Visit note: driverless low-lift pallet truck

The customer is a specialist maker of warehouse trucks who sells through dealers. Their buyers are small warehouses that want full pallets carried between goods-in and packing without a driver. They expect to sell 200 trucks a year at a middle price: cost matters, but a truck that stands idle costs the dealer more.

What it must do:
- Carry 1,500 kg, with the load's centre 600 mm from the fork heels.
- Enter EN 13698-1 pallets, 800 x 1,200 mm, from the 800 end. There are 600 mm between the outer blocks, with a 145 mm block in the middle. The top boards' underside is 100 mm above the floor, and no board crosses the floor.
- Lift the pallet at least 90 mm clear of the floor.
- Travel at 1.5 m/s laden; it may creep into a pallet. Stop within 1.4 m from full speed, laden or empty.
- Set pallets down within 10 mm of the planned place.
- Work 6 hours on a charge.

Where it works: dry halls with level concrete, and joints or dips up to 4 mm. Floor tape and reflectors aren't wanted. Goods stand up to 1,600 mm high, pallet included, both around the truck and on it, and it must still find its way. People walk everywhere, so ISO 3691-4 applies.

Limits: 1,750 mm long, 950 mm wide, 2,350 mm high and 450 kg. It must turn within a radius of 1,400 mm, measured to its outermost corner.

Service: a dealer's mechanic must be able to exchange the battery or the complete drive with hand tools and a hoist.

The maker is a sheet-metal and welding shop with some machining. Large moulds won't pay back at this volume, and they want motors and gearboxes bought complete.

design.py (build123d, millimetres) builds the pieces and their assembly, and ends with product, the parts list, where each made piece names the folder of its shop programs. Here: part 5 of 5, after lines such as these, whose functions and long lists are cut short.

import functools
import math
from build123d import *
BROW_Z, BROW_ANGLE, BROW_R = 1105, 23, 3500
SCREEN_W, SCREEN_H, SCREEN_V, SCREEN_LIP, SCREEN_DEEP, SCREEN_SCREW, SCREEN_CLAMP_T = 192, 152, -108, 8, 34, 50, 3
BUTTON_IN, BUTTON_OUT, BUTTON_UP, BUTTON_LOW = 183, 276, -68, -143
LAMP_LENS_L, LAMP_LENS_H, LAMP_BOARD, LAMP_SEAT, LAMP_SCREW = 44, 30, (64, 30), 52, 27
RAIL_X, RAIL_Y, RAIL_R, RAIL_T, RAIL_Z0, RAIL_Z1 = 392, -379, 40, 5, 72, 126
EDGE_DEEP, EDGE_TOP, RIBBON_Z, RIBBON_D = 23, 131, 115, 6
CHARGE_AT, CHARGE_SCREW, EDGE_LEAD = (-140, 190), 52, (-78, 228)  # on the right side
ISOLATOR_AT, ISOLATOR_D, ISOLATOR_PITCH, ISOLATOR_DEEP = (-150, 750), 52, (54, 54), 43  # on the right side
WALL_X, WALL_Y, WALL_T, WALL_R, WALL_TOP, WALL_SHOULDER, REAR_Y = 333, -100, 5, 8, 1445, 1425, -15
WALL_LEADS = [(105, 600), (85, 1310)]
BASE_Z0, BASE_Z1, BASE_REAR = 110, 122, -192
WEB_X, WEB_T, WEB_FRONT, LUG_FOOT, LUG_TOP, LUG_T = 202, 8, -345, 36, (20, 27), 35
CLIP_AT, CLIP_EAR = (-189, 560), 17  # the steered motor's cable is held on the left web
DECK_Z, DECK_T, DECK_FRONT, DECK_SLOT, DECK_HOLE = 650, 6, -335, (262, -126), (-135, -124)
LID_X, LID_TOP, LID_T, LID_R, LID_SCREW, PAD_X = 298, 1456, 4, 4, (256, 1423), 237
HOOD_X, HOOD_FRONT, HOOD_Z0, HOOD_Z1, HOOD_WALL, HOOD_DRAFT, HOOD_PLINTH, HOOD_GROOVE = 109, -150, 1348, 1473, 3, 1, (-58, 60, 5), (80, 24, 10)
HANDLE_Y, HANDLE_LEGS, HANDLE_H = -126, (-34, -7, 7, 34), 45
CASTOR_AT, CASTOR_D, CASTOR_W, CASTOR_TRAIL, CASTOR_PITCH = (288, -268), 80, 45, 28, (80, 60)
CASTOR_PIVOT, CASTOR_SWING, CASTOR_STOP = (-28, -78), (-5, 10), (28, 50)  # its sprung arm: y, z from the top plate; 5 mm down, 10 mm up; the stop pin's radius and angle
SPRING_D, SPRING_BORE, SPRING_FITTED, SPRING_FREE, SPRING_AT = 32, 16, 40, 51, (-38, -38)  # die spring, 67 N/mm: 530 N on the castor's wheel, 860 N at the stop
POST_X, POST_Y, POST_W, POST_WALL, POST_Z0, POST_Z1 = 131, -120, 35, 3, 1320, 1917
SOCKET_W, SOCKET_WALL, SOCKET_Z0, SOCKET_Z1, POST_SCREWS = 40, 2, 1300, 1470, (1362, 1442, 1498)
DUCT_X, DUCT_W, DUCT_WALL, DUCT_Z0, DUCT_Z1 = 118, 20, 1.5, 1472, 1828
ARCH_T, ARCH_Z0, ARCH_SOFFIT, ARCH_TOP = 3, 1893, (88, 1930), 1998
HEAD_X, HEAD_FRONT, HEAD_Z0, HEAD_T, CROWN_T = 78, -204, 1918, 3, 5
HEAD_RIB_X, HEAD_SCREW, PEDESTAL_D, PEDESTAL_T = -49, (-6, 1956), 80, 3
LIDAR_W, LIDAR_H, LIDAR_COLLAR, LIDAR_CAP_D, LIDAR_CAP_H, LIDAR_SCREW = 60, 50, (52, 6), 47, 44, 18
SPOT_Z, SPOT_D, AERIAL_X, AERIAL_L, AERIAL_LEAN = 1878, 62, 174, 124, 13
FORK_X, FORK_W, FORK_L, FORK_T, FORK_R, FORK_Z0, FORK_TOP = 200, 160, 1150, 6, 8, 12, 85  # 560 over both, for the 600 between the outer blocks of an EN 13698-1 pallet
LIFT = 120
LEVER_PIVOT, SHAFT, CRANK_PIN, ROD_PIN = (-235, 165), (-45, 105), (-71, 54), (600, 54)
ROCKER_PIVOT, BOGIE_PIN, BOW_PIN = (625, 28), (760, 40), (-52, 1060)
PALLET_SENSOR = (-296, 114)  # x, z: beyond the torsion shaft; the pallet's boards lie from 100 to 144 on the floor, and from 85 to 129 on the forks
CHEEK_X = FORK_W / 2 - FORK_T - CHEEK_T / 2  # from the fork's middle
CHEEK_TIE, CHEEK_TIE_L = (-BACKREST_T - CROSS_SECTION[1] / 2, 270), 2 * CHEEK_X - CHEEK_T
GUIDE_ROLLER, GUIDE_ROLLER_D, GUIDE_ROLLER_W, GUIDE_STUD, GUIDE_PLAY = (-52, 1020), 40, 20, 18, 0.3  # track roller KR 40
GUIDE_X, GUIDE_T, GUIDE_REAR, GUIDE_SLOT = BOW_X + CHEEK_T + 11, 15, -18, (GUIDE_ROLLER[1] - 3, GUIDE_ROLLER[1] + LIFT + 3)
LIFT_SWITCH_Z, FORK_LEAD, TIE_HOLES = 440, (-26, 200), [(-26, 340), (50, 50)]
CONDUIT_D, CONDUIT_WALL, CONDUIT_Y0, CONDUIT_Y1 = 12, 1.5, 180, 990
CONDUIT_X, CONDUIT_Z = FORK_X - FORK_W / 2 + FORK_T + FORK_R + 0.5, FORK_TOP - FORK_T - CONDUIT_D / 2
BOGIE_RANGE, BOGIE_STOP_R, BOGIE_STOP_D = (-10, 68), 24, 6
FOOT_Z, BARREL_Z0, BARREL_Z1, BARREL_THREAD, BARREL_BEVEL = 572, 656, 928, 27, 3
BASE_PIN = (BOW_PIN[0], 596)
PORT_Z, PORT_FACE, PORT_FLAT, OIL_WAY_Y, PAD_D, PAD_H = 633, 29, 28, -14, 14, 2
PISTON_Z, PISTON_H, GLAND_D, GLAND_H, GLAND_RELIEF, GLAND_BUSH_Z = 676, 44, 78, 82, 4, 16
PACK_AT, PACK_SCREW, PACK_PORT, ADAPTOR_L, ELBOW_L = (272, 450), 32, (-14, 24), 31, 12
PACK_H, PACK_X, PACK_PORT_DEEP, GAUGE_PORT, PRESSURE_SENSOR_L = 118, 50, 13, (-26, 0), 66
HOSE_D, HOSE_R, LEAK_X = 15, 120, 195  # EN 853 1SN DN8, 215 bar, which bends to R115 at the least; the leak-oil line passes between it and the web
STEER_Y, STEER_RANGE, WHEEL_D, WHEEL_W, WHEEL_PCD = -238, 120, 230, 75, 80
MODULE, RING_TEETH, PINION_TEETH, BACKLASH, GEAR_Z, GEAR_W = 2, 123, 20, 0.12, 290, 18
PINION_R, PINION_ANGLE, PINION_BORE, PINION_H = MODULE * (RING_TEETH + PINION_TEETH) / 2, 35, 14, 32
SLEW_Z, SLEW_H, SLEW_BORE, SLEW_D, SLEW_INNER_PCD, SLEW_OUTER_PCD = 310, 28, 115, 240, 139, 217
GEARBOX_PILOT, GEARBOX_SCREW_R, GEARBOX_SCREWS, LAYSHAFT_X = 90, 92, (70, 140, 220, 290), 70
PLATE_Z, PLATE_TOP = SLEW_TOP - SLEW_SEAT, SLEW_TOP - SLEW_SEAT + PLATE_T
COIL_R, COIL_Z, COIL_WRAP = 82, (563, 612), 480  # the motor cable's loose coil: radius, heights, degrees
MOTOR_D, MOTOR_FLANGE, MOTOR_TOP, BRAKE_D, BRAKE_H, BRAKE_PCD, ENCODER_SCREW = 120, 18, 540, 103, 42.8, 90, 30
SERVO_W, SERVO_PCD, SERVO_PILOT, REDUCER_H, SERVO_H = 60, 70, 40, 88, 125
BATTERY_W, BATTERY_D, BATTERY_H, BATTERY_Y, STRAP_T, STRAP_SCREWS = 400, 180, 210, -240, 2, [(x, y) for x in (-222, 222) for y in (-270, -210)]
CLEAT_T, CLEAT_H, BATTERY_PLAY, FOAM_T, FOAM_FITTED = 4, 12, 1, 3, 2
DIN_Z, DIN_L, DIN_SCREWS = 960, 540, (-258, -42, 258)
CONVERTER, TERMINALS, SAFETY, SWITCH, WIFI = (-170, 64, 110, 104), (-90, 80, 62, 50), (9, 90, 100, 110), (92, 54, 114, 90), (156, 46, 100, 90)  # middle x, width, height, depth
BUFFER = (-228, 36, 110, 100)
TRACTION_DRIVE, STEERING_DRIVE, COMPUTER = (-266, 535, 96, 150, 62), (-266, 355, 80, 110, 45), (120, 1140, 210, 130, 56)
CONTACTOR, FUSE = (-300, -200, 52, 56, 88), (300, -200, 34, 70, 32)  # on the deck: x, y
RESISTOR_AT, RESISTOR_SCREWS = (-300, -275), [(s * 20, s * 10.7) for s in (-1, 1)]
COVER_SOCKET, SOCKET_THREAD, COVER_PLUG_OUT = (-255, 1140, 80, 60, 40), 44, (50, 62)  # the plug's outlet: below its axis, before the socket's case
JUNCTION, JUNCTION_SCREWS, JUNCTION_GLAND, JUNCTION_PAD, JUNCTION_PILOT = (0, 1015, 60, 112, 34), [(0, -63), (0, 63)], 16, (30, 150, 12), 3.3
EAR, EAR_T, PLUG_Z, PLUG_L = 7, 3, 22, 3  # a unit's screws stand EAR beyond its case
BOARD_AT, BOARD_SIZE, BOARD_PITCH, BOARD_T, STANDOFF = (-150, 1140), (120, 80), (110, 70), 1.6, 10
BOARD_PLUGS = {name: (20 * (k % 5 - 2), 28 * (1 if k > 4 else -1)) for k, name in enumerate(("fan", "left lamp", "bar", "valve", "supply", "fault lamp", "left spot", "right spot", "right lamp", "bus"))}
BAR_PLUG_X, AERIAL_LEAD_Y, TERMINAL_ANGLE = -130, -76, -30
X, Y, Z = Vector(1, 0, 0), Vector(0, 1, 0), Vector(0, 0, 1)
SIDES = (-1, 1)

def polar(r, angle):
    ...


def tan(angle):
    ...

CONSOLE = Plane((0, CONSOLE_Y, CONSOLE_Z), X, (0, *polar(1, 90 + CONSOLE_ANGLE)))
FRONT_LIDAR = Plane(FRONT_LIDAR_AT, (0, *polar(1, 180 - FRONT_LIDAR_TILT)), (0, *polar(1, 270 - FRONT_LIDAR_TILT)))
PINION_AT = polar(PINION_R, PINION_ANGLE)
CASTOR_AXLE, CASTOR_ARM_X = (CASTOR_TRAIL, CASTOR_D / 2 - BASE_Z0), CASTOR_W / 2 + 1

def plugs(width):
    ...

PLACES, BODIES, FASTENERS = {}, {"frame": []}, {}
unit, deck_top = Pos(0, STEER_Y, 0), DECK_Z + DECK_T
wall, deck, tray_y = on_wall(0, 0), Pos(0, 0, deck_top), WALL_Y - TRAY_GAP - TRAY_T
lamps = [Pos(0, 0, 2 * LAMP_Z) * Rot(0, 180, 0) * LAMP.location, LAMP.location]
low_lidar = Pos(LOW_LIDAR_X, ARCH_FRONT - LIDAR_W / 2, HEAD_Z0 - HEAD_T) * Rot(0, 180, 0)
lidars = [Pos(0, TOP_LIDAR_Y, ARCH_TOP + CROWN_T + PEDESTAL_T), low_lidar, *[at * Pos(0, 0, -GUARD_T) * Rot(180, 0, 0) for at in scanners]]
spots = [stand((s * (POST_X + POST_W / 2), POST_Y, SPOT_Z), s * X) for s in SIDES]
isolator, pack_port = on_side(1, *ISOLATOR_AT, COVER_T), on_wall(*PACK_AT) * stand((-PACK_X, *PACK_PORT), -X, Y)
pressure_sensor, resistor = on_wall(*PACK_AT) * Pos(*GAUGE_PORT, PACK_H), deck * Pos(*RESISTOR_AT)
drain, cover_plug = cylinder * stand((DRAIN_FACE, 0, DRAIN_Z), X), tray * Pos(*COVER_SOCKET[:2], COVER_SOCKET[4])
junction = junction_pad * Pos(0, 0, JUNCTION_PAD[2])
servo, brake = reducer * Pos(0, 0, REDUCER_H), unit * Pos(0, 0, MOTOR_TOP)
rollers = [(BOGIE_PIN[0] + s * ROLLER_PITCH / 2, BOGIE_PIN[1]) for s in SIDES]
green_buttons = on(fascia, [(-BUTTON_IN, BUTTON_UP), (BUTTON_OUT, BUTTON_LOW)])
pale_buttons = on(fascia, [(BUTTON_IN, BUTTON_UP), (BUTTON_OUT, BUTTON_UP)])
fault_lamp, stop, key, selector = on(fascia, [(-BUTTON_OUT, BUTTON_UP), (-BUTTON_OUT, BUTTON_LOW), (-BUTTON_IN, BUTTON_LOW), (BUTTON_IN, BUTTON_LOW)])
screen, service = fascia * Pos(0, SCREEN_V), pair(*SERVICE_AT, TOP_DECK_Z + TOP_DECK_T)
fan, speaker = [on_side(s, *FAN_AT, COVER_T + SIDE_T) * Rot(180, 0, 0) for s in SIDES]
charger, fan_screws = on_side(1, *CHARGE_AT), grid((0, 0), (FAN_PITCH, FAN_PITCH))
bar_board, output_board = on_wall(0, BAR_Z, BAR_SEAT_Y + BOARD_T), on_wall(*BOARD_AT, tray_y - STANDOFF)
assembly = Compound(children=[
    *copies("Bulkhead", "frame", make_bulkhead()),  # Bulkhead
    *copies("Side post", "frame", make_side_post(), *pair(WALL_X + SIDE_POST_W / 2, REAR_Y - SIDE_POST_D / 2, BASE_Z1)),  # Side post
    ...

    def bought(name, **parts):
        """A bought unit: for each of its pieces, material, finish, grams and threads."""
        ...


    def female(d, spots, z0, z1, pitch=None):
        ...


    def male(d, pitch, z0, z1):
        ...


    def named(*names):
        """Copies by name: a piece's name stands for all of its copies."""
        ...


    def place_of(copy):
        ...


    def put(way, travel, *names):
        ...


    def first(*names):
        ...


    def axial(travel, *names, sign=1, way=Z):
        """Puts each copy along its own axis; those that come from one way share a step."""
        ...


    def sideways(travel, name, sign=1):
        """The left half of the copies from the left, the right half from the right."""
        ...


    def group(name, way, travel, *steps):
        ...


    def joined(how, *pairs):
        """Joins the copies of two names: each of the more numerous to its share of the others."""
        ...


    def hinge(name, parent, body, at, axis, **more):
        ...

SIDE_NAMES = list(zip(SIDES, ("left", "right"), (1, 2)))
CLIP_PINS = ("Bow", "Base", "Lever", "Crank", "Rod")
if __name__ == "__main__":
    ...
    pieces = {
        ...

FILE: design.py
        **bought("panel service socket 22 mm with cap, RJ45 or USB", Service_socket=("pa66", "#161616 plastic", 30, male(22, 1.5, -22, 0))),
        **bought("safety edge 62 x 23 with a ribbon switch, two channels, formed to the rail", Safety_edge=("rubber EPDM", "#141414 rubber", 1700), Switch_ribbon=("TPE", "#a8231b rubber", 45)),
        **bought("charging contact block 58 V 60 A", Charge_block=("pa66", "black plastic", 70), Charge_contact=("copper", "copper", 30)),
        **bought("lithium iron phosphate battery 51.2 V 40 Ah with manager, protection, thermistors, key input and two recessed handles, 150 A peak", Battery=("steel case", "#23446e paint", 24000)),
        **bought("rotary battery isolator 58 V 200 A, flange mounted, lockable", Isolator_body=("pa66", "black plastic", 230), Isolator_knob=("pa66", "#c8281e plastic", 30)),
        **bought("motor drive 48 V, 50 A, 120 A peak, CAN, separate 24 V logic supply, safe torque off, two safe brake outputs", Traction_drive=("aluminium", "aluminium", 1300)),
        **bought("servo drive 48 V, 15 A, 35 A peak, 20 A inlet fuse, CAN, separate 24 V logic supply, safe torque off", Steering_drive=("aluminium", "aluminium", 550)),
        **bought("main and pump contactors 48 V 150 A, coils 24 V, with a precharge relay and a 10 A fused tap on the input", Contactor=("pa66", "black plastic", 620)),
        **bought("aluminium-clad resistor 22 ohm, size HS50, for 7 J pulses", Precharge_resistor=("aluminium", "aluminium", 30)),
        **bought("capacitor buffer module 24 V 4 A, 400 J, three fused outputs, DIN rail clip", Buffer_module=("aluminium", "aluminium", 400)),
        **bought("circular socket, 37 poles, keyed, in a surface box with terminals", Cover_socket=("pa66", "grey plastic", 190, male(SOCKET_THREAD, 1.5, COVER_SOCKET[4], COVER_SOCKET[4] + 16))),
        **bought("angled circular plug, 37 poles, keyed, with a hand-tightened coupling ring", Cover_plug=("pa66", "black plastic", 110, *female(SOCKET_THREAD, [(0, 0)], 4, 16, 1.5))),
        **bought("passive junction box, 14 keyed ports, with a gland for its trunk cable", Junction_box=("pa66", "grey plastic", 200)),
        **bought("fuse 100 A 58 V in its holder", Main_fuse=("pa66", "black plastic", 110)),
        **bought("vehicle computer 24 V 35 W, fanless, CAN, RS485, Ethernet, three hybrid sensor ports with 24 V 0.5 A, 8 button inputs, 4 lamp outputs, 10 W audio amplifier", Computer=("aluminium", "dark grey paint", 1700)),
        **bought(f"DIN rail EN 60715 35 x 7.5 x {DIN_L}", DIN_rail=("steel", "zinc steel", 165)),
        **bought("DC converter 48 to 24 V 360 W, DIN rail clip", Converter=("aluminium", "aluminium", 750)),
        **bought("fused terminal block 24 V, 12 ways, DIN rail clip", Terminal_block=("pa66", "grey plastic", 180)),
        **bought("safety controller 24 V, two channels, PL d, with two safe encoder inputs and two safe analogue inputs, DIN rail clip", Safety_controller=("pc", "yellow plastic", 450)),
        **bought("Ethernet switch 24 V, 8 ports, DIN rail clip", Ethernet_switch=("aluminium", "dark grey paint", 380)),
        "Wi-Fi client": {"bought": "Wi-Fi client 24 V, DIN rail clip", "material": "aluminium", "finish": "dark grey paint", "grams": 320},
        **bought("fan 92 x 25, 24 V 2 W", Fan=("pbt", "black plastic", 95)),
        **bought("finger guard 92 x 92 x 5, holes at 82.5", Fan_guard=("pa66", "black plastic", 18)),
        **bought("voice alarm speaker 8 ohm 10 W, 96 x 96", Speaker=("steel", "black paint", 260)),
    }
    pieces["Cheek grommet"] = pieces["Upright grommet"]

    welds = joined("weld", *[("Bulkhead", name) for name in ("Side post", "Castor plate", "Web", "Deck", "Cylinder rib", "Cylinder foot", "Guide rib", "Post socket", "Top deck", "Post gusset")],  # MIG fillets
                   ("Side post", "Post cap"), ("Post cap", "Post gusset"), ("Side post", "Castor plate"), *[("Castor plate", name) for name in ("Pivot lug", "Web", "Side plate")], ("Castor plate-1", "Left recess"), ("Castor plate-2", "Right recess"),
                   ("Web", "Lower bracket"), ("Web", "Upper bracket"), ("Web", "Deck"), ("Cylinder rib", "Cylinder foot"), ("Guide rib", "Cylinder foot"), ("Web", "Pivot lug"), ("Side plate", "Deck"), ("Deck", "Battery cleat"), ("Side plate", "Top deck"),
                   ("Scanner shelf-1", "Left recess"), ("Scanner shelf-2", "Right recess"), ("Bumper rail", "Bumper beam"), ("Bumper rail", "Rail lug"), ("Drive plate", "Switch lug"), ("Barrel", "Cylinder base"), ("Barrel", "Drain boss"),
                   *[("Fork", name) for name in ("Fork nose", "Fork conduit", "Doubler", "Upright", "Outer cheek", "Backrest")], *[("Upright", name) for name in (*named("Cross member"), "Cheek tie", "Bow", "Backrest")],
                   ("Bow", "Bow lug"), ("Outer cheek", "Cheek tie"), *[(name, "Backrest") for name in ("Outer cheek", "Cheek tie", "Cross member-2")],
                   ("Lever hub", "Lever plate"), ("Rocker hub", "Rocker lug"), ("Rocker hub", "Rocker arm"), ("Lid", "Lid pad"),
                   *[("Gantry post", name) for name in ("Aerial duct", "Rear arch", "Front arch", "Aerial foot", "Spot boss")], ("Rear arch", "Soffit lug"), ("Front arch", "Soffit lug"), ("Front arch", "Arch gusset"), ("Rear arch", "Arch cap"), ("Front arch", "Arch cap"),
                   ("Front arch", "Head box"), ("Head box", "Head floor"), ("Head box", "Head plate"), ("Head box", "Visor"), ("Head box", "Head rib"))
    presses = joined("press", ("Pivot lug", "Pivot bush"), ("Cylinder base", "Base bush"), ("Piston rod", "Rod bush"), ("Gland", "Gland bush"), ("Gland", "Wiper"), *[(named("Crank eye", "Rod eye")[k // 2], bush) for k, bush in enumerate(named("Eye bush"))],
                     ("Rocker arm", "Rocker bush"), ("Rocker hub", "Rocker bush"), ("Doubler-1", "Rocker pin lock-1"), ("Doubler-4", "Rocker pin lock-2"),
                     ("Rocker arm", "Bogie bush"), ("Load roller", "Bearing outer ring"), ("Lever hub", "Lever lock"), ("Bogie plate", "Bogie pin lock"), ("Bogie plate", "Bogie stop"), ("Traction rotor", "Encoder magnet"),
                     ("Electrics tray", "Tray nut"), ("Electrics tray", "Standoff nut"),
                     ("Shaft bush-1", "Outer cheek-1"), ("Shaft bush-2", "Upright-1"), ("Shaft bush-3", "Upright-2"), ("Shaft bush-4", "Outer cheek-2"))
    presses += [[copy, f"Bogie plate-{k % 4 + 1}", "press"] for k, copy in enumerate(named("Axle lock"))]
    presses += joined("press", ("Key switch body", "Key switch barrel"), ("Key switch barrel", "Key switch ring"), ("Selector body", "Selector knob"), ("Isolator body", "Isolator knob"), ("Charge block", "Charge contact"))  # they come so fitted from their makers
    # Every screw, stud and thread of the drive unit, castors, cylinder, power pack and gantry is set with medium threadlocker, which is not listed as a join
    bonds = joined("glue", ("Front cover", "Fascia tape"), ("Fascia", "Fascia tape"), ("Console rib", "Console pad"), ("Front cover", "Lamp housing"), ("Lamp housing", "Lamp lens"), ("Front cover", "Bar holder"), ("Front cover", "Junction pad"), ("Bar holder", "Bar lens"), ("Bumper rail", "Safety edge"), ("Battery strap", "Battery foam"), ("Fascia", "Screen gasket"))
    snaps = joined("snap", *[(f"{name} pin", f"{name} circlip") for name in CLIP_PINS], ("Gland", "Rod seal"), ("Piston", "Piston seal"), ("Piston", "Wear ring"), ("Outer cheek-1", "Cheek grommet"),
                   *[(name, f"{name} grommet") for name in ("Bulkhead", "Deck", "Upright", "Lid")], ("Side plate", "Edge grommet"), ("Head box", "Head grommet"), ("Left recess", "Scanner grommet-1"), ("Right recess", "Scanner grommet-2"))
    rests = [["Stop tube-1", "Piston-1", "rests"]]
    crimps = joined("crimp", ("Side post", "Rivet nut"))
    din_units = ("Buffer module", "Converter", "Terminal block", "Safety controller", "Ethernet switch", "Wi-Fi client")

    def fork_linkage(s, side, n):
        """Rocker, bogie, rollers and push rod of one fork."""
        two = lambda name, k=n: [f"{name}-{2 * k - 1}", f"{name}-{2 * k}"]
        steps = first(f"Rocker hub-{n}") + put((0, -24, 27), 30, *two("Rocker lug")) + axial(30, *two("Rocker arm")[:1], way=-X) + axial(30, *two("Rocker arm")[1:], way=X)
        steps += axial(25, *two("Rocker bush"), *two("Bogie bush"))
        bogie = first(two("Bogie plate")[0])
        for k in (n, n + 2):
            rings = list(zip(two("Bearing inner ring", k), two("Bearing outer ring", k)))
            roller = first(f"Load roller-{k}") + put(-X, 20, *rings[0]) + put(X, 70, f"Roller spacer-{k}") + put(X, 20, *rings[1])
            bogie += put(X, 20, f"Roller axle-{k}") + put(Z, 40, two("Axle lock", k)[0]) + put(X, 90, two("Roller shim", k)[0]) + group(f"roller {k}", X, 90, roller) + put(X, 20, two("Roller shim", k)[1])
        bogie += put(X, 20, two("Bogie plate")[1]) + put(Z, 40, *[two("Axle lock", k)[1] for k in (n, n + 2)])
        push_rod = first(f"Push rod-{n}") + axial(40, f"Crank jam nut-{n}", f"Jam nut-{n}", sign=-1)
        for k, eye, way in ((n, "Crank eye", -Y), (n + 2, "Rod eye", Y)):
            push_rod += group(f"rod eye {k}", way, 40, first(f"{eye}-{n}"), axial(30, *two("Eye bush", k)))
        steps += group(f"{side} bogie", -Z, 100, bogie) + put(Z, 50, *two("Bogie shim")) + axial(120, f"Bogie pin-{n}") + put(Z, 40, *two("Bogie pin lock")) + axial(25, *two("Bogie stop"))
        steps += group(f"{side} push rod", -Y, 50, push_rod) + axial(100, f"Rod pin-{n}") + axial(30, *two("Rod shim")) + axial(10, *two("Rod circlip"))
        lever = [first(f"Lever hub-{n}"), put(-X, 60, two("Lever plate")[0]), put(X, 60, two("Lever plate")[1])]
        steps += group(f"{side} lever", -Y, 100, *lever) + axial(100, f"Crank pin-{n}") + axial(10, *two("Crank shim")) + axial(10, *two("Crank circlip"))
        shims = put(-Z, 50, *two("Rocker shim", 2 * n - 1)) + put(-Z, 50, *two("Rocker shim", 2 * n))
        return group(f"{side} linkage", -Z, 200, steps) + shims + axial(170, f"Rocker pin-{n}") + put(-Z, 50, f"Rocker pin lock-{n}")

    order = sum([
        first("Bulkhead"), sideways(50, "Side post"), put(Z, 20, "Post cap"), put(Z, 40, "Post gusset"),
        *[group(f"{side} foot", -Z, 60, first(f"Castor plate-{n}"), put(Z, 30, f"Pivot lug-{n}")) for s, side, n in SIDE_NAMES],
        put(-Y, 300, "Web"), sideways(60, "Lower bracket", -1), sideways(60, "Upper bracket", -1), put(-Y, 260, "Deck"), put(Z, 20, "Battery cleat"),
        group("cylinder seat", Y, 100, first("Cylinder foot"), put(Z, 20, "Cylinder rib")), put(Y, 100, "Guide rib"),
        put(-Y, 60, "Post socket"), put(-Y, 60, "Top deck"), put(Z, 40, "Left recess", "Right recess"), put(Z, 30, "Scanner shelf"), sideways(60, "Side plate"), axial(30, "Pivot bush"),
        axial(20, "Rivet nut"), axial(15, "Bulkhead grommet", "Deck grommet", "Scanner grommet"), axial(40, "Lift switch"), axial(45, "Lift switch nut"), axial(15, "Cable clip"), axial(15, "Clip screw"),
        put(-Z, 40, "Castor top", "Castor fork", "Castor arm", "Suspension spring", "Castor wheel"), axial(110, "Castor screw"),
        group("drive unit", -Y, 420, first("Drive plate"), put(Z, 30, "Switch lug"), axial(20, "Steering stop"),
              put(-Z, 40, "Slewing outer ring", "Slewing inner ring"), axial(40, "Slewing screw"), put(-Z, 30, "Ring gear"), axial(45, "Ring gear screw"),
              put(Z, 80, "Reducer housing", "Reducer output", "Reducer input"), axial(30, "Reducer screw"), put(Z, 40, "Steering stator", "Steering rotor"), axial(30, "Servo screw"),
              put(-Z, 40, "Pinion"), put(-Z, 10, "Pinion washer"), axial(20, "Pinion screw"), put(-Z, 70, "Pinion guard"), axial(70, "Guard screw"),
              put(-Z, 60, "Gearbox housing", "Gearbox bearing", "Gearbox seal", "Gearbox input", "Gearbox layshaft", "Gearbox output"), axial(30, "Gearbox screw"), put(-X, 80, "Drive wheel"), axial(60, "Wheel screw"),
              group("traction motor", Z, 80, first("Traction stator", "Traction rotor"), put(Z, 70, "Brake body", "Brake disc"), axial(60, "Brake screw"),
                    put(Z, 20, "Encoder magnet"), put(Z, 30, "Encoder body"), axial(15, "Encoder screw")),  # the magnet is pressed on flush while the shaft's drive end stands on an anvil
              axial(40, "Motor screw"), put(Z, 30, "Steering vane"), axial(40, "Vane screw"), axial(30, "Zero switch"), axial(40, "Zero switch nut")),
        axial(10, "Mount washer"), axial(40, "Mount screw"),
        group("lift cylinder", Y, 120, first("Barrel"), put(-Z, 20, "Cylinder base"), axial(15, "Drain boss"), axial(30, "Base bush", sign=-1), axial(30, "Hose fitting", "Drain fitting"),
              group("ram", Z, 310, first("Piston"), put(-Z, 20, "Piston seal"), put(Z, 20, "Wear ring"), put(Z, 30, "Piston rod"), put(X, 40, "Rod bush"), put(Z, 400, "Stop tube")),
              group("gland", Z, 200, first("Gland"), put(-Z, 85, "Gland bush"), put(-Z, 30, "Gland O-ring"), put(Z, 25, "Rod seal"), put(Z, 15, "Wiper"))),
        axial(215, "Base pin"), axial(10, "Base shim"), axial(10, "Base circlip"), axial(15, "Hose elbow"),
        [{"group": "pump", "steps": first("Power pack") + axial(20, "Pressure sensor", "Pack fitting")}, {"put": ["@pump"], "path": [[22, 0, 0], [0, -260, 0]]}], axial(30, "Pack screw"), axial(15, "Pack elbow"),
        put(-Y, 260, "Traction drive", "Steering drive"), put(Z, 40, "Contactor", "Main fuse", "Precharge resistor"), axial(15, "Unit screw", "Resistor screw"),
        axial(30, "Fan"), axial(10, "Fan guard"), axial(40, "Fan screw"), axial(30, "Speaker"), axial(15, "Speaker screw"), axial(50, "Isolator body", "Isolator knob"), axial(15, "Isolator screw"), put(-Y, 20, "Tray spacer"),
        group("electrics", -Y, 200, first("Electrics tray"), axial(10, "Tray nut", "Standoff nut"), put(-Y, 20, "Computer", "Cover socket", "DIN rail", "Standoff"), axial(15, "Computer screw", "Socket screw", "DIN rail screw"), put(-Y, 20, "Output board"), axial(15, "Board screw"),
              *[put(X, DIN_L, name) for name in din_units]),
        axial(25, "Tray screw"), *[group(f"{side} console rib", -Y, 40, first(f"Console rib-{n}"), axial(10, f"Console pad-{n}")) for _, side, n in SIDE_NAMES], axial(15, "Rib screw"),
        [{"put": named("Battery"), "path": [[0, 0, CLEAT_H + 1], [0, -260, 0]]}],
        [{"group": "strap", "steps": first("Battery strap") + put(-Z, 220, "Battery foam")}, {"put": ["@strap"], "path": [[0, 0, 20], [0, -260, 0]]}], axial(20, "Strap screw"),
        group("hood", -Y, 60, first("Centre hood"), put(Y, 60, "Handle bracket"), axial(20, "Handle"), axial(25, "Handle screw")), axial(25, "Hood screw", "Bracket screw"),
        group("fork frame", Y, 320, first("Fork"), put(Y, 150, "Fork nose"), put(-Z, 80, "Fork conduit"), put(-Z, 60, "Doubler"), put(-Y, 120, "Upright", "Outer cheek"), put(-Y, 80, "Cheek tie"), put(-Y, 80, "Cross member"),
              group("bow", -Y, 100, first("Bow"), put(-Z, 20, "Bow lug")), put(Z, 30, "Backrest"), axial(25, "Shaft bush"), axial(30, "Tip sensor", "Pallet sensor"), axial(50, "Sensor nut"), axial(20, "Upright grommet", "Cheek grommet"),
              *[fork_linkage(*side) for side in SIDE_NAMES], put(-Y, 80, "Shaft shim"), put(X, 560, "Torsion shaft"), put(Z, 60, "Lever lock")),
        [{"put": named("Pivot shim"), "path": [[0, 0, 60], [0, -200, 0]]}],
        [{"put": [copy], "path": [[s * x, 0, 0], [0, 0, 110], [0, -200, 0]]} for s, _, n in SIDE_NAMES for copy, x in ((f"Lever pin-{n}", 76), (f"Lever shim-{3 * n - 2}", 15), (f"Lever circlip-{3 * n - 2}", 15))],
        [{"put": [f"Lever {ring}-{n + 1}"], "path": [[-s * 15, 0, 0], [0, 0, -160]]} for s, _, n in SIDE_NAMES for ring in ("shim", "circlip")],
        [{"put": named("Bow pin"), "path": [[80, 0, 0], [0, 37, 0], [-80, 0, 0], [0, 60, 0]]}], axial(10, "Bow shim"), axial(10, "Bow circlip"),
        axial(60, "Guide stud", "Guide roller"), axial(25, "Guide washer"), axial(25, "Guide nut"),
        *[group(f"{side} side guide", s * X, 30, first(f"Side guide-{n}"), put(-s * X, 35, f"Side guide nut-{n}")) for s, side, n in SIDE_NAMES],
        group("lid", Z, 60, first("Lid"), put(Z, 20, "Lid pad"), put(Z, 20, "Lid grommet")), put(-Y, 10, "Lid washer"), axial(30, "Lid screw"), axial(30, "Lid nut"),
        group("gantry", Z, 170, first("Rear arch"), put(-Y, 50, "Gantry post"), put(Y, 30, "Aerial duct"), put(-Y, 50, "Soffit lug"), put(-Y, 50, "Arch cap"), put(-Y, 30, "Front arch"), put(-Y, 30, "Head box"),
              put(-Z, 20, "Head floor"), put(Z, 20, "Head plate"), put(-Y, 30, "Visor", "Head rib", "Arch gusset"), sideways(20, "Aerial foot"), axial(20, "Spot boss"), put(-Z, 200, "Nut bar"), axial(15, "Nut bar screw"), axial(100, "Head grommet"), axial(15, "Head screw"), put(-Z, 60, "Arch soffit"), axial(15, "Soffit screw"),
              *[put(way, 20, *[f"Spot {part}-{n}" for part in ("base", "ring", "body", "lens")]) for way, n in ((-X, 1), (X, 2))], put(Z, 20, "Aerial"),
              put(Z, 10, "Lidar pedestal"), put(Z, 20, "Lidar body-1", "Lidar cap-1"), axial(110, "Top lidar screw"), put(-Z, 90, "Obstacle lidar body", "Obstacle lidar dome"), put(-Z, 20, "Lidar body-2", "Lidar cap-2"), axial(15, "Lidar screw")),
        axial(15, "Post screw"), put(Z, 30, "Service socket"), axial(25, "Socket nut"),
        axial(80, "Scanner guard", way=Y), *[axial(90, f"Lidar body-{n}", f"Lidar cap-{n}", way=-Y) for n in (3, 4)], axial(25, "Scanner screw"),
        [{"put": named("Skirt"), "path": [[0, 0, 110], [0, -420, 0]]}], axial(15, "Skirt screw", "Edge grommet", "Scanner wing"), axial(15, "Wing screw"), axial(20, "Charge block", "Charge contact"), axial(25, "Charge screw"),
        group("bumper", -Y, 420, first("Bumper rail"), put(Y, 30, "Bumper beam"), axial(30, "Rail lug", way=-Y), put(-Y, 420, "Safety edge", "Switch ribbon")), axial(20, "Rail screw"),
        axial(20, "Cover plug"),  # the cover stands on the floor before the truck meanwhile, on its trunk cable
        group("cover", -Y, 330, first("Front cover"), axial(20, "Junction pad"), axial(20, "Junction box"), axial(20, "Junction screw"),
              *[group(f"{side} lamp", (-s, 1, 0), 60, first(f"Lamp housing-{n}"), axial(20, f"Lamp lens-{n}", sign=-1), axial(20, f"Lamp board-{n}", sign=-1), axial(12, f"Lamp screw-{2 * n - 1}", f"Lamp screw-{2 * n}")) for s, side, n in SIDE_NAMES],
              group("light bar", Y, 60, first("Bar holder"), put(Y, 20, "Bar board"), axial(15, "Bar screw")), put(-Y, 20, "Bar lens"), axial(60, "Fascia tape", sign=-1), axial(60, "Fascia", sign=-1),
              axial(10, "Screen gasket"), axial(45, "Screen case", "Screen glass"), axial(45, "Screen clamp", sign=-1), axial(15, "Screen screw"), axial(10, "Stop disc"),
              *[axial(55, *[name for name in PLACES if name.startswith(control) and not name.endswith(("nut", "disc", "tube"))]) for control in ("Green button", "Pale button", "Fault lamp", "Stop", "Key switch", "Selector")],
              axial(50, "Green button nut", "Control nut")),
        axial(8, "Cover washer"), axial(15, "Cover screw"), put(-X, 70, "Left panel"), put(X, 70, "Right panel"), axial(20, "Panel screw"),
    ], [])

    def in_castor(s, y, z):
        return [s * CASTOR_AT[0], CASTOR_AT[1] + y, BASE_Z0 + z]

    steer_at, pinion_at = (0, STEER_Y, SLEW_Z), (PINION_AT[0], STEER_Y + PINION_AT[1], GEAR_Z)
    joints = [
        hinge("steering", "frame", "steering head", steer_at, Z, range=[-STEER_RANGE, STEER_RANGE]),
        hinge("pinion", "frame", "pinion", pinion_at, Z), hinge("steering rotor", "frame", "steering rotor", pinion_at, Z),
        hinge("traction", "steering head", "drive wheel", (0, STEER_Y, WHEEL_D / 2), X),
        hinge("layshaft", "steering head", "layshaft", (LAYSHAFT_X, STEER_Y, 250), Z), hinge("traction rotor", "steering head", "traction rotor", steer_at, Z),
        hinge("cylinder", "frame", "barrel", (0, *BASE_PIN), X),
        {"name": "lift", "type": "slide", "on": "barrel", "moves": "ram", "at": [0, BOW_PIN[0], BARREL_Z1], "axis": [0, 0, 1], "range": [0, LIFT]},
        hinge("bow", "ram", "forks", (0, *BOW_PIN), X), hinge("lever", "forks", "levers", (0, *SHAFT), X)]  # the loops leave cylinder and bow under 1, the levers 35 and the rockers 58 degrees
    loops = [{"between": ["levers", "frame"], "at": [FORK_X, *LEVER_PIVOT], "axis": [1, 0, 0]},
             {"between": ["frame", "right guide roller"], "type": "slot", "at": [GUIDE_X, *GUIDE_ROLLER], "axis": [1, 0, 0], "along": [0, 0, 1]}]
    wheels = [["traction", "Drive wheel-1"]]
    for s, side, n in SIDE_NAMES:
        x = s * FORK_X
        joints += [hinge(f"{side} swivel", "frame", f"{side} castor", (s * CASTOR_AT[0], CASTOR_AT[1], BASE_Z0 - 15), Z),
                   hinge(f"{side} suspension", f"{side} castor", f"{side} castor arm", in_castor(s, *CASTOR_PIVOT), X, range=list(CASTOR_SWING)),
                   hinge(f"{side} guide roller", "forks", f"{side} guide roller", (s * GUIDE_X, *GUIDE_ROLLER), X),
                   hinge(f"{side} castor wheel", f"{side} castor arm", f"{side} castor wheel", in_castor(s, *CASTOR_AXLE), X),
                   hinge(f"{side} crank", "levers", f"{side} rod", (x, *CRANK_PIN), X), hinge(f"{side} rocker", "forks", f"{side} rocker", (x, *ROCKER_PIVOT), X),
                   hinge(f"{side} bogie", f"{side} rocker", f"{side} bogie", (x, *BOGIE_PIN), X, range=list(BOGIE_RANGE)),
                   *[hinge(f"{side} {end} roller", f"{side} bogie", f"{side} {end} roller", (x, *at), X) for end, at in zip(("heel", "tip"), rollers)]]
        loops.append({"between": [f"{side} rod", f"{side} rocker"], "at": [x, *ROD_PIN], "axis": [1, 0, 0]})
        wheels += [[f"{side} castor wheel", f"Castor wheel-{n}"], [f"{side} heel roller", f"Load roller-{n}"], [f"{side} tip roller", f"Load roller-{n + 2}"]]

    def lead(d, finish, start, way, end, bend=None):
        """A cable between two terminals, each given with its first corner; corners are rounded to the radius bend, or to 3.1 diameters. A body's name starts a run that is tied to that body, and between two runs it hangs free."""
        runs, through = [("frame", [])], []
        for item in (*start, *way, *reversed(end)):
            if isinstance(item, str):
                runs.append((item, []))
            else:
                runs[-1][1].append(Vector(item))
        for body, points in runs:
            ways = [(b - a).normalized() for a, b in zip(points, points[1:])]
            for p, a, b in zip(points, ways[:1] + ways, ways + ways[-1:]):
                back = (bend or 3.1 * d) * tan(a.get_angle(b) / 2)
                through += [[body, list(p - a * back), list(a)]] * (back > 0.01) + [[body, list(p + b * back), list(b)]]
        return {"d": d, "finish": finish, "through": through}

    def leave(at, way, out):
        return [Vector(at), Vector(at) + Vector(way) * out]

    def plug(unit, k, end, out, y=WALL_Y):
        """A unit's plug k at its top (1) or bottom (-1)."""
        return leave((unit[0] + plugs(unit[2])[k], y - PLUG_Z, unit[1] + end * (unit[3] / 2 + PLUG_L)), Z * end, out)

    def deck_plug(unit, k, out, end=1):
        return leave((unit[0] + plugs(unit[2])[k], unit[1] + end * (unit[3] / 2 + PLUG_L), deck_top + PLUG_Z), Y * end, out)

    def din_plug(unit, x, y, end, out):
        return leave((unit[0] + x, y, DIN_Z + end * unit[2] / 2), Z * end, out)

    def battery_plug(x, out):
        return leave((x, BATTERY_Y + 82, deck_top + BATTERY_H + 9), Y, out)

    def board_plug(name, out):
        return leave((output_board * Pos(*BOARD_PLUGS[name], BOARD_T)).position, -Y, out)

    def behind(place, depth, out, at=(0, 0)):
        """The terminals at the back of a control, lamp or sensor."""
        return [(place * Pos(*at, -depth - more)).position for more in (0, out)]

    def tail(sensor, out):
        return behind(sensor, -50, -out)

    def steered(r, z, turn=0):
        return Vector(*polar(r, TERMINAL_ANGLE + turn), z) + Y * STEER_Y

    def scanner_lead(s, n):
        return lead(5, GREY, behind(lidars[n] * Rot(90, 0, 0), LIDAR_W / 2, 36, (0, LIDAR_H / 2 + 2.4)), [(s * 340, -200, 240), (s * 342, -78, 300), (s * 342, -78, 990), (s * 318, -170, 1036)], din_plug(SAFETY, s * 36, -170, 1, 26))

    def scan_lead(s, n):
        return lead(4, GREY, behind(lidars[n] * Rot(90, 0, 0), LIDAR_W / 2, 36, (0, LIDAR_H / 2 - 2.4)), [(s * 340, -200, 248), (s * 342, -70, 308), (s * 342, -70, 984), (s * 318, -178, 1044)], din_plug(SWITCH, s * 12, -178, 1, 27))

    def coil(up):
        """The steered motor's leads lie in a loose, pre-formed coil round its tail, free from the terminal box to the clip. At full lock it winds in to R66 or out to R109."""
        count = COIL_WRAP // 30
        turns = [steered(COIL_R, COIL_Z[0] + up + (COIL_Z[1] - COIL_Z[0]) * k / count, 30 * k) for k in range(2, count + 1)]
        return [*turns[:-5], "frame", *turns[-3:]]

    def aerial_lead(s):
        duct_y, (x, z) = POST_Y + (POST_W + DUCT_W) / 2, WALL_LEADS[1]
        duct = [(s * DUCT_X, duct_y, 1885), (s * DUCT_X, duct_y, DUCT_Z0 - 2), (s * DUCT_X, AERIAL_LEAD_Y, LID_TOP + 5), (s * DUCT_X, AERIAL_LEAD_Y, 1360), (s * x, AERIAL_LEAD_Y, z), (s * x, -150, z)]
        return lead(3, COAX, leave((s * AERIAL_X, POST_Y + 10, POST_Z1 + 3), Y, 17), [*duct, (s * x, -180, 1216 + 4 * s), (WIFI[0] + 14 + 4 * s, -180, 1216 + 4 * s)], din_plug(WIFI, 14 + 4 * s, -180, 1, 30))

    def lidar_lead(start, k, x, y):
        """Through the arch and down the right post."""
        z = start[-1].Z
        return lead(6, GREY, start, [(start[-1].X, y, z), (x - 30, y, z), (x, y, POST_Z1 + 12), (x, y, SOCKET_Z0 - 20)], plug(COMPUTER, k, 1, 30, tray_y))

    def fork_lead(k, run, end):
        """From the safety controller through the bulkhead, over a hanging bight to the fork frame."""
        x, z, hole = -WALL_LEADS[0][0] + 5 * k, WALL_LEADS[0][1], (DECK_HOLE[0] + 5 * k + 3, DECK_HOLE[1] + 6)
        fixed = [(hole[0], hole[1], 770 - 6 * k), (*hole, z + 26), (x, hole[1], z), (x, -72, z), (x, -72, z + 40)]
        round_tie = [(x, -14, CHEEK_TIE[1] + 75), (x, CHEEK_TIE[0] - 24, CHEEK_TIE[1] + 38), (x, CHEEK_TIE[0] - 24, CHEEK_TIE[1] - 38)]
        return lead(4, GREY, din_plug(SAFETY, 21 + 6 * k, hole[1] - 5, -1, 140 + 6 * k), [*fixed, "forks", (x, -14, z - 20), *round_tie, *run(x)], end)

    def socket_plug(k, end, out):
        return plug(COVER_SOCKET, k, end, out, tray_y)

    def cover_lead(s, k, d, start, *way):
        """From a part of the cover, under the console's ribs and down the front wall, to the junction box's port k from the top on the side s."""
        port = (junction * Pos(-s * (JUNCTION[2] / 2 + PLUG_L), -plugs(JUNCTION[3])[k], PLUG_Z)).position
        end = leave(port, s * X, 18 + 8 * k)
        return lead(d, GREY, start, [*way, *[(end[1].X, end[1].Y, BROW_Z - 15)] * (start[-1].Z > BROW_Z)], end)

    def heel_run(x):
        y, z = FORK_LEAD
        return [(x, y, z + 3), (PALLET_SENSOR[0], y, z + 3), (PALLET_SENSOR[0], -68, z - 40)]

    def tip_run(s):
        inner, (y, z) = FORK_X - CHEEK_X, FORK_LEAD
        return lambda x: [(x, y, z - 2), (s * (inner + 17), y, z - 2), (s * (inner + 17), -12, 140), (s * (inner + 17), -12, 72), (s * (inner + 17), 110, 72), (s * CONDUIT_X, CONDUIT_Y0 - 20, CONDUIT_Z), (s * CONDUIT_X, CONDUIT_Y1 + 15, CONDUIT_Z)]

    # Rails
    #   51.2 V, 70 A (150 A peak), from the battery: main fuse 100 A on 16 mm2, isolator in the right panel, contactors, then traction drive (37 A, 110 A peak), steering drive (11 A, 22 A peak; a short 4 mm2 link to its own fuse) and pump motor (39 A).
    #   The drives' links, 4.7 mF together, charge first through the contactor unit's relay and the 22 ohm resistor: 2.3 A at most, 95% in 0.3 s. Only then does the safety controller close the main contactor.
    #   51.2 V, 8 A, from the contactors' fused tap behind the isolator: converter. The charge block feeds the battery's manager with 58 V, 30 A, and is dead until it meets its charger.
    #   The key switch's second contact wakes the battery's manager: with the key off, its output and so every rail is dead.
    #   24 V, 15 A, from the converter through the fused terminal block: computer, buffer module, Ethernet switch, Wi-Fi client, screen, output board (3 A); the gantry lidars by hybrid leads from the computer's sensor ports. 5 V, 30 mA is made on the output board.
    #   24 V, 4 A, from the buffer module, which holds it for 3 s: safety controller with its scanners and sensors, the brake, and both drives' logic, encoders and CAN, which so stay alive through a stop.
    # The 16 mm2 leads are single cores; every other cable carries its own return. The frame carries no current.
    # Traction motor, its brake (24 V, 2 x 0.75 A, a safe output for each stage) and its encoder: traction drive, by one hybrid cable (3 x 6 mm2 and signal pairs) to the motor's terminal box and two short leads from there.
    # Steering servo, its absolute encoder and the zero switch: steering drive, one cable each. The drives share supply, CAN and torque-off by a link cable.
    # The safe channels of both encoders: safety controller, one lead each. It switches the scanners' fields by speed and steering angle, and holds the truck to 0.3 m/s forks first.
    # Pump motor: second contactor. Lowering valve, fan, spots, corner lamps, light bar and fault lamp: one MOSFET each on the output board, which hangs on the computer's RS485.
    # Stop button, key switch, safety edge and corner scanners: two-channel inputs of the safety controller, which drops both contactors, opens the lowering valve's lead and takes torque off the drives, so that the brake closes.
    # Pressure sensor: its two safe analogue inputs. Lift switches, tip sensors and pallet sensor: its plain inputs, for docking only.
    # Gantry lidars (two 2D for navigation; the tilted one is 3D and sees what hangs or juts into the path), screen, buttons, selector, speaker, battery CAN and a service socket: computer. The corner scanners' scans: Ethernet switch. Aerials: Wi-Fi client.
    # All that the front cover carries is wired to its junction box, and from there by one trunk of 35 cores and one plug to the socket on the tray.
    RED, BLACK_LEAD, ORANGE, GREY, COAX = "red rubber", "black rubber", "orange rubber", "grey rubber", "black plastic"
    elbow_y = BOW_PIN[0] - PORT_FACE - ADAPTOR_L - ELBOW_L
    hose_foot, hose_head = [(place_of(elbow) * Pos(30, 0, ELBOW_L)).position for elbow in named("Pack elbow", "Hose elbow")]
    pump_top, pack_y, servo_face = PACK_AT[1] + 170, WALL_Y - 62, [(servo * Pos(0, SERVO_W / 2 - 0.5, z)).position for z in (40, 100)]
    cables = [
        lead(8, RED, battery_plug(142, 30), [(142, -128, 740), (292.5, -128, 740)], deck_plug(FUSE, 0, 34)),
        lead(8, RED, deck_plug(FUSE, 1, 25), [], behind(isolator, ISOLATOR_DEEP, 27, (13, -15))),
        lead(8, RED, behind(isolator, ISOLATOR_DEEP, 27, (13, 15))[:1], [(-285, -137, 765)], deck_plug(CONTACTOR, 2, 32)),
        lead(8, RED, deck_plug(CONTACTOR, 1, 47), [], plug(TRACTION_DRIVE, 0, 1, 20)),
        lead(8, BLACK_LEAD, battery_plug(118, 30), [(118, -126, 705), (60, -144, 705), (-273.5, -144, 705)], plug(TRACTION_DRIVE, 2, 1, 24)),
        lead(8, RED, deck_plug(CONTACTOR, 0, 30), [(-315, -139, 782), (195, -140, 782), (250, -160, 782)], leave((250, -139, pump_top), Z, 45)),
        lead(8, BLACK_LEAD, battery_plug(154, 38), [(154, -120, 812)], leave((272, -119, pump_top), Z, 192)),
        lead(10, ORANGE, behind(charger, 0, 36), [(352, -88, 260), (352, -88, 795)], leave((170, BATTERY_Y + 67, deck_top + BATTERY_H + 9), X, 130)),
        lead(5, BLACK_LEAD, battery_plug(106, 25), [], din_plug(CONVERTER, 10, -133, -1, 30)),
        lead(5, RED, leave((CONTACTOR[0] + 12, -212, deck_top + CONTACTOR[4]), Z, 136), [], din_plug(CONVERTER, -10, -185, -1, 25)),
        lead(7, ORANGE, plug(TRACTION_DRIVE, 0, -1, 10), [], plug(STEERING_DRIVE, 0, 1, 10)),
        lead(12, ORANGE, ["steering head", *leave(steered(78, MOTOR_TOP - 15), Z, COIL_Z[0] - MOTOR_TOP + 15)], [*coil(0), (9 - WEB_X, CLIP_AT[0], COIL_Z[1]), (9 - WEB_X, CLIP_AT[0], 419)], plug(TRACTION_DRIVE, 5, -1, 38)),
        lead(5, GREY, ["steering head", *leave(steered(78, MOTOR_TOP - 15, -10), Z, COIL_Z[0] - MOTOR_TOP + 24)], [*coil(9), (-128, -176, COIL_Z[1] + 9), (-128, -129, COIL_Z[1] + 9), (-128, -129, 716)], din_plug(SAFETY, 8, -133, -1, 194)),
        lead(5, GREY, leave((PINION_AT[0] - 17, STEER_Y + PINION_AT[1] + 14, PLATE_TOP + REDUCER_H + SERVO_H + 18), Z, 88), [(70, -114, 690), (48, -114, 850)], din_plug(SAFETY, 39, -123, -1, 25)),
        lead(4, GREY, ["steering head", *leave(steered(66, MOTOR_TOP - 15, 14), Z, 27)], [], [steered(BRAKE_D / 2, MOTOR_TOP + 12, 14)]),
        lead(4, GREY, ["steering head", *leave(steered(66, MOTOR_TOP - 15, -15), Z, 20)], [steered(55, MOTOR_TOP + 24, -15), steered(55, MOTOR_TOP + 57, -15)], [steered(24, MOTOR_TOP + 57, -15)]),
        lead(7, ORANGE, plug(STEERING_DRIVE, 3, 1, 31), [(-251, -168, 444), (-184, -168, 444), (-184, -110, servo_face[0].Z), (50, -110, servo_face[0].Z)], leave(servo_face[0], (*polar(1, 90 + PINION_ANGLE), 0), 26)),
        lead(6, GREY, plug(STEERING_DRIVE, 2, 1, 22), [(-266, -168, 435), (-172, -168, 435), (-172, -110, servo_face[1].Z), (50, -110, servo_face[1].Z)], leave(servo_face[1], (*polar(1, 90 + PINION_ANGLE), 0), 26)),
        lead(4, GREY, plug(STEERING_DRIVE, 1, 1, 13), [(-281, -165, 426), (-186, -175, 395), (-186, -270, 395), (-160, -318, 392)], tail(place_of("Zero switch-1"), 20)),
        lead(HOSE_D, BLACK_LEAD, [hose_foot], [(hose_foot.X, elbow_y, PORT_Z)], [hose_head], HOSE_R),  # pressure hose
        lead(6, "clear plastic", behind(place_of("Drain fitting-1"), -16, -50), [(105, -70, WALL_LEADS[0][1]), (105, -110, WALL_LEADS[0][1]), (LEAK_X, -110, 560), (LEAK_X, pack_y, 400)], [(PACK_AT[0] - 56, pack_y, 400)]),  # leak oil
        lead(6, GREY, din_plug(CONVERTER, 20, -135, 1, 25), [], din_plug(TERMINALS, -20, -135, 1, 49)),
        lead(5, GREY, din_plug(TERMINALS, 34, -134, 1, 62), [], plug(COMPUTER, 0, -1, 19, tray_y)),
        lead(5, GREY, din_plug(TERMINALS, -8, -138, 1, 60), [(-110, -156, 1080)], board_plug("supply", 32)),
        *[lead(4, GREY, din_plug(TERMINALS, 32 - 8 * k, y, -1, 40), [], din_plug(unit, x, y, -1, DIN_Z - unit[2] / 2 - 889)) for k, (unit, x, y) in enumerate(((SWITCH, -14, -133), (WIFI, 4, -140)), 1)],
        lead(4, GREY, din_plug(TERMINALS, -30, -146, -1, 40), [], din_plug(BUFFER, 10, -146, -1, 16)),
        lead(4, GREY, din_plug(BUFFER, 10, -168, -1, 16), [], din_plug(SAFETY, -36, -168, -1, 21)),
        lead(4, GREY, din_plug(BUFFER, -4, -130, -1, 30), [(-258.5, -122, 850)], plug(TRACTION_DRIVE, 3, 1, 20)[:1]),  # logic and brake supply
        lead(4, GREY, din_plug(BUFFER, -12, -122, -1, 18), [(-286, -114, 860), (-286, -114, 632), (-322, -108, 632), (-322, -122, 282)], plug(STEERING_DRIVE, 0, -1, 15)),  # logic supply
        *[lead(3, RED, leave((resistor * Pos(s * 35, 0, 8)).position, s * X, 10), [(RESISTOR_AT[0] + s * 45, -250, deck_top + PLUG_Z)], deck_plug(CONTACTOR, 1 + s, 19, -1)) for s in SIDES],  # precharge
        lead(5, GREY, behind(pressure_sensor, -PRESSURE_SENSOR_L, -18), [(223, -302, 625), (223, -117, 625), (223, -117, 680), (223, -110, 760), (223, -110, 840), (223, -190, 1030)], din_plug(SAFETY, 38, -190, 1, 20)),
        *[lead(5, GREY, plug(COMPUTER, k, -1, 10, tray_y), [], din_plug(unit, COMPUTER[0] + plugs(COMPUTER[2])[k] - unit[0], -134, 1, 10)) for k, unit in ((1, SAFETY), (3, SWITCH))],
        lead(5, GREY, din_plug(SWITCH, 18, -150, 1, 18), [], din_plug(WIFI, -10, -150, 1, 25)),
        lead(5, GREY, plug(COMPUTER, 2, -1, 20, tray_y), [(60, -124, 1020), (60, -124, 880), (60, -112, 830)], plug(TRACTION_DRIVE, 5, 1, 217)),
        lead(5, GREY, plug(COMPUTER, 6, -1, 20, tray_y), [(126, -124, 1020)], battery_plug(129, 34)),
        lead(5, GREY, plug(COMPUTER, 0, 1, 18, tray_y), [(-110, -145, 1226)], board_plug("bus", 21)),
        lead(5, GREY, din_plug(SAFETY, -20, -123, -1, 62), [], plug(TRACTION_DRIVE, 4, 1, 235)),
        lead(5, GREY, din_plug(SAFETY, -30, -185, -1, 24), [], leave((CONTACTOR[0], -185, deck_top + CONTACTOR[4]), Z, 142)),
        scanner_lead(-1, 2), scanner_lead(1, 3), scan_lead(-1, 2), scan_lead(1, 3),
        *[lead(4, BLACK_LEAD, leave((s * (RAIL_X + RAIL_T + 8.5), REAR_Y - 9, EDGE_TOP + 68), Z, 29), [(s * (RAIL_X + RAIL_T + 8.5), *EDGE_LEAD), (s * 363, *EDGE_LEAD), (s * 363, -78, 1000), (s * 325, -156, 1045)], din_plug(SAFETY, s * 26, -156, 1, 35)) for s in SIDES],
        *[cover_lead(s, 0, 4, behind(screen, SCREEN_DEEP, 22, (s * 60, 45))) for s in SIDES],
        *[cover_lead(s, k, d, behind(control, 46, out)) for s, k, d, control, out in ((-1, 1, 3, green_buttons[0], 26), (-1, 2, 4, key, 14), (1, 1, 3, pale_buttons[0], 26), (1, 2, 3, selector, 14))],
        *[cover_lead(s, 4, 3, behind(control, 46, 16), (s * (BUTTON_OUT + 10), -250, 1140)) for s, control in zip(SIDES, (fault_lamp, pale_buttons[1]))],
        *[cover_lead(s, 3, d, behind(control, 46, 30)) for s, d, control in ((-1, 5, stop), (1, 3, green_buttons[1]))],
        *[cover_lead(s, 5, 4, behind(lamp, BOARD_T - LAMP_SEAT, 40)) for s, lamp in zip(SIDES, lamps)],
        cover_lead(-1, 6, 4, behind(bar_board, 0, 13, (BAR_PLUG_X, 0)), (BAR_PLUG_X, -345, 970)),
        lead(13, GREY, behind(junction, -JUNCTION[4] - JUNCTION_GLAND, -42), [(190, -275, JUNCTION[1]), (190, -275, 885), (COVER_SOCKET[0], -275, 885)],  # the trunk's service loop
             leave((cover_plug * Pos(0, -COVER_PLUG_OUT[0], COVER_PLUG_OUT[1])).position, -Z, 30)),
        lead(5, GREY, socket_plug(1, -1, 55), [(-200, -186, 1052), (-5, -186, 1052)], din_plug(SAFETY, -14, -186, 1, 0)[:1]),  # stop button and key switch
        lead(3, GREY, socket_plug(0, -1, 100), [(-280, -236, 935), (135, -236, 935)], leave((135, BATTERY_Y + 52, deck_top + BATTERY_H + 9), -Y, 20)),  # wakes the battery
        lead(4, GREY, socket_plug(2, -1, 35), [(-215, -122, 1072), (-68, -122, 1072)], din_plug(TERMINALS, 22, -122, 1, 0)[:1]),  # the screen's supply
        lead(4, GREY, socket_plug(3, -1, 26), [(-150, -160, 1081)], board_plug("bar", 30)),
        lead(4, GREY, socket_plug(4, -1, 17), [(-180, -156, 1090)], board_plug("left lamp", 24)),
        lead(6, GREY, socket_plug(1, 1, 44), [(-150, -160, 1224)], plug(COMPUTER, 1, 1, 30, tray_y)),  # buttons and selector
        lead(5, GREY, socket_plug(0, 1, 52), [(-150, -160, 1232)], plug(COMPUTER, 2, 1, 39, tray_y)),  # the screen's data
        lead(4, GREY, socket_plug(3, 1, 30), [(-130, -160, 1203)], board_plug("right lamp", 34)),
        lead(3, GREY, socket_plug(4, 1, 18), [(-190, -148, 1191)], board_plug("fault lamp", 24)),
        lead(5, GREY, behind(service[1], 22, 30), [], plug(COMPUTER, 10, 1, 40, tray_y)),
        lead(5, GREY, behind(service[0], 22, 40), [(-30, -128, 1278), (-10, -146, 1064), (84, -146, 1044)], din_plug(SWITCH, -8, -146, 1, 8)[:1]),
        lidar_lead(behind(lidars[0], 0, 29 + PEDESTAL_T), 4, 123, -112), lidar_lead([*behind(FRONT_LIDAR.location, 0, 22.5, (-11, 0))], 5, 123, -128), lidar_lead(behind(low_lidar, 0, 38, (0, 12.5)), 6, 123, -120),
        lead(4, GREY, behind(spots[0], -17, 38), [(-127.5, POST_Y, 1262), (-170, -140, 1215)], board_plug("left spot", 16)),
        lead(4, GREY, behind(spots[1], -17, 35), [(135, POST_Y, 1296), (135, -152, 1282), (-150, -146, 1266)], board_plug("right spot", 22)),
        aerial_lead(-1), aerial_lead(1),
        lead(4, GREY, behind(fan * Rot(-90, 0, 0), 46, 150, (0, -12)), [(-300, -175, 1098), (-205, -175, 1098)], board_plug("fan", 30)),
        lead(3, GREY, behind(speaker, -38, -30), [(300, -140, 1020)], plug(COMPUTER, 12, -1, 16, tray_y)),
        lead(4, GREY, board_plug("valve", 28), [(-130, -214, 1026)], din_plug(SAFETY, 10, -201, 1, 16)),
        lead(4, GREY, din_plug(SAFETY, 24, -201, 1, 16), [(232, -214, 1026), (232, -122, 900), (232, -114, 850), (232, -114, 635)], leave((PACK_AT[0] + 22, WALL_Y - 140, PACK_AT[1] + 16), Z, 169)),
        *[lead(4, GREY, tail(switch, 24), [(DECK_HOLE[0] - 8 + 6 * k, -131, 606 + 8 * k), (DECK_HOLE[0] - 8 + 6 * k, -131, 728 - 8 * k)], din_plug(SAFETY, -8 + 8 * k, -127, -1, 182 + 8 * k)) for k, switch in enumerate(PLACES["Lift switch"][::-1])],
        fork_lead(0, tip_run(-1), tail(PLACES["Tip sensor"][0], 30)), fork_lead(1, tip_run(1), tail(PLACES["Tip sensor"][1], 30)),
        fork_lead(-1, heel_run, tail(PLACES["Pallet sensor"][0], 18)),
    ]

    product = {
        "name": "Autonomous pallet forklift robot", "yearly": 200, "pieces": pieces, "bodies": BODIES,
        "joins": welds + presses + bonds + snaps + rests + crimps + joined("clamp", *[("DIN rail", name) for name in din_units]),
        "joints": joints, "loops": loops,
        "stops": [{"joint": "lift", "at": 0, "between": ["Piston-1", "Cylinder base-1"]}, {"joint": "lift", "at": LIFT, "between": ["Stop tube-1", "Gland-1"]},
                  *[{"joint": f"{side} suspension", "at": end, "between": [f"Castor arm-{n}", f"Castor fork-{n}"]} for _, side, n in SIDE_NAMES for end in CASTOR_SWING],
                  *[{"joint": f"{side} bogie", "at": end, "between": [f"Bogie stop-{2 * n}", f"Rocker arm-{2 * n}"]} for _, side, n in SIDE_NAMES for end in BOGIE_RANGE]],
        "couples": [{"follows": "pinion", "drive": "steering", "ratio": -RING_TEETH / PINION_TEETH, "between": ["Pinion-1", "Ring gear-1"]},
                    {"follows": "steering rotor", "drive": "pinion", "ratio": 35, "between": ["Reducer input-1", "Reducer output-1"], "unit": True},
                    {"follows": "layshaft", "drive": "traction", "ratio": 20 / 3, "between": ["Gearbox layshaft-1", "Gearbox output-1"], "unit": True},
                    {"follows": "traction rotor", "drive": "layshaft", "ratio": -3, "between": ["Gearbox input-1", "Gearbox layshaft-1"], "unit": True}],
        "springs": [{"copy": f"Suspension spring-{n}", "from": [f"{side} castor arm", in_castor(s, *SPRING_AT)], "to": [f"{side} castor", in_castor(s, SPRING_AT[0] - SPRING_FITTED, SPRING_AT[1])]} for s, side, n in SIDE_NAMES],
        "drives": [{"joint": "traction", "by": ["Traction stator-1", "Traction rotor-1"], "rated": 90, "peak": 270, "speed": 750, "brake": True},  # 5 N m x 20 x 0.9; 1.5 m/s
                   {"joint": "steering", "by": ["Steering stator-1", "Steering rotor-1"], "rated": 232, "peak": 460, "speed": 84, "brake": False},  # 1.27 N m x 215.25 x 0.85; the drive limits the current to twice that, for the gearbox
                   {"joint": "lift", "by": ["Barrel-1", "Piston-1"], "rated": 27300, "peak": 30900, "speed": 40, "brake": True}],  # 115 and 130 bar on the piston; its brake is the pack's check valve
        # At the start of a laden lift the ram needs 22 to 25 kN with friction, and each push rod carries 34 kN
        # The drive wheel is bolted to the frame and the castors are sprung, so it takes all that the load adds in front: 2.0 kN empty, 3.6 kN laden, 5 kN when it brakes laden
        # Braking: 120 N m at the wheel (the brake's first stage, and the drive's limit when empty) stops the empty truck at 2.7 m/s2 with its rollers down. The pressure sensor weighs the load while the ram is between its stops.
        # From 250 kg on, both stages close at once: 240 N m, 2.1 kN, 11% of the laden weight, 1.0 m from 1.5 m/s. Under that the second stage follows 1 s after the first, 0.8 m at most. The buffer module keeps this so when the supply fails.
        # If the sensor's channels disagree or its lead is cut, the truck stops on the last sound reading and is then held to 0.3 m/s
        "tools": [{"on": "Fork-2", "at": [0, 600, FORK_TOP], "payload_kg": 1500}],
        "carries": [{"on": ["Fork-1", "Fork-2"], "newtons": 14715}],
        "rolls": {"along": [0, -1, 0], "wheels": wheels},
        "cables": cables, "order": order,
        "show": [{"move": {"roll": -500}, "seconds": 1.4},
                 *[{"move": {"lift": z, "left bogie": level, "right bogie": level}, "seconds": 0.5, "steady": True} for z, level in ((40, 19), (80, 37.5), (LIFT, 58))],
                 {"move": {"roll": 300}, "seconds": 1.6}, {"move": {"steering": 90}, "seconds": 1.1}, {"move": {"steering": 0}, "seconds": 1.1},
                 *[{"move": {"lift": z, "left bogie": level, "right bogie": level}, "seconds": 0.4, "steady": True} for z, level in ((80, 37.5), (40, 19), (0, 0))]],
        "spec": {"size": [845, 1560, 2100], "grams": 400000, "volts": 51.2, "run_hours": 6,
                 "flows": [{"of": "hydraulic oil", "bar": 130, "in": [26, elbow_y, PORT_Z], "out": [0, BOW_PIN[0] + OIL_WAY_Y, PISTON_Z - PAD_H - 3], "bore": 6}],
                 "loads": [{"in": "Barrel-1", "bar": 130}, {"on": "Handle-1", "newtons": 300, "way": [0, -1, 0], "at": [0, HANDLE_Y, HOOD_Z1 + HANDLE_H]},
                           {"on": "Head box-1", "newtons": 300, "way": [0, 1, 0], "at": [-HEAD_X / 2, HEAD_FRONT, ARCH_TOP - 40]}, {"on": "Stop head-1", "newtons": 300, "way": list(-CONSOLE.z_dir), "at": list((stop * Pos(0, 0, 34)).position)},
                           {"on": "Bumper rail-1", "newtons": 3000, "way": [0, 1, 0], "at": [0, RAIL_Y - RAIL_T, RIBBON_Z]}]},
    }
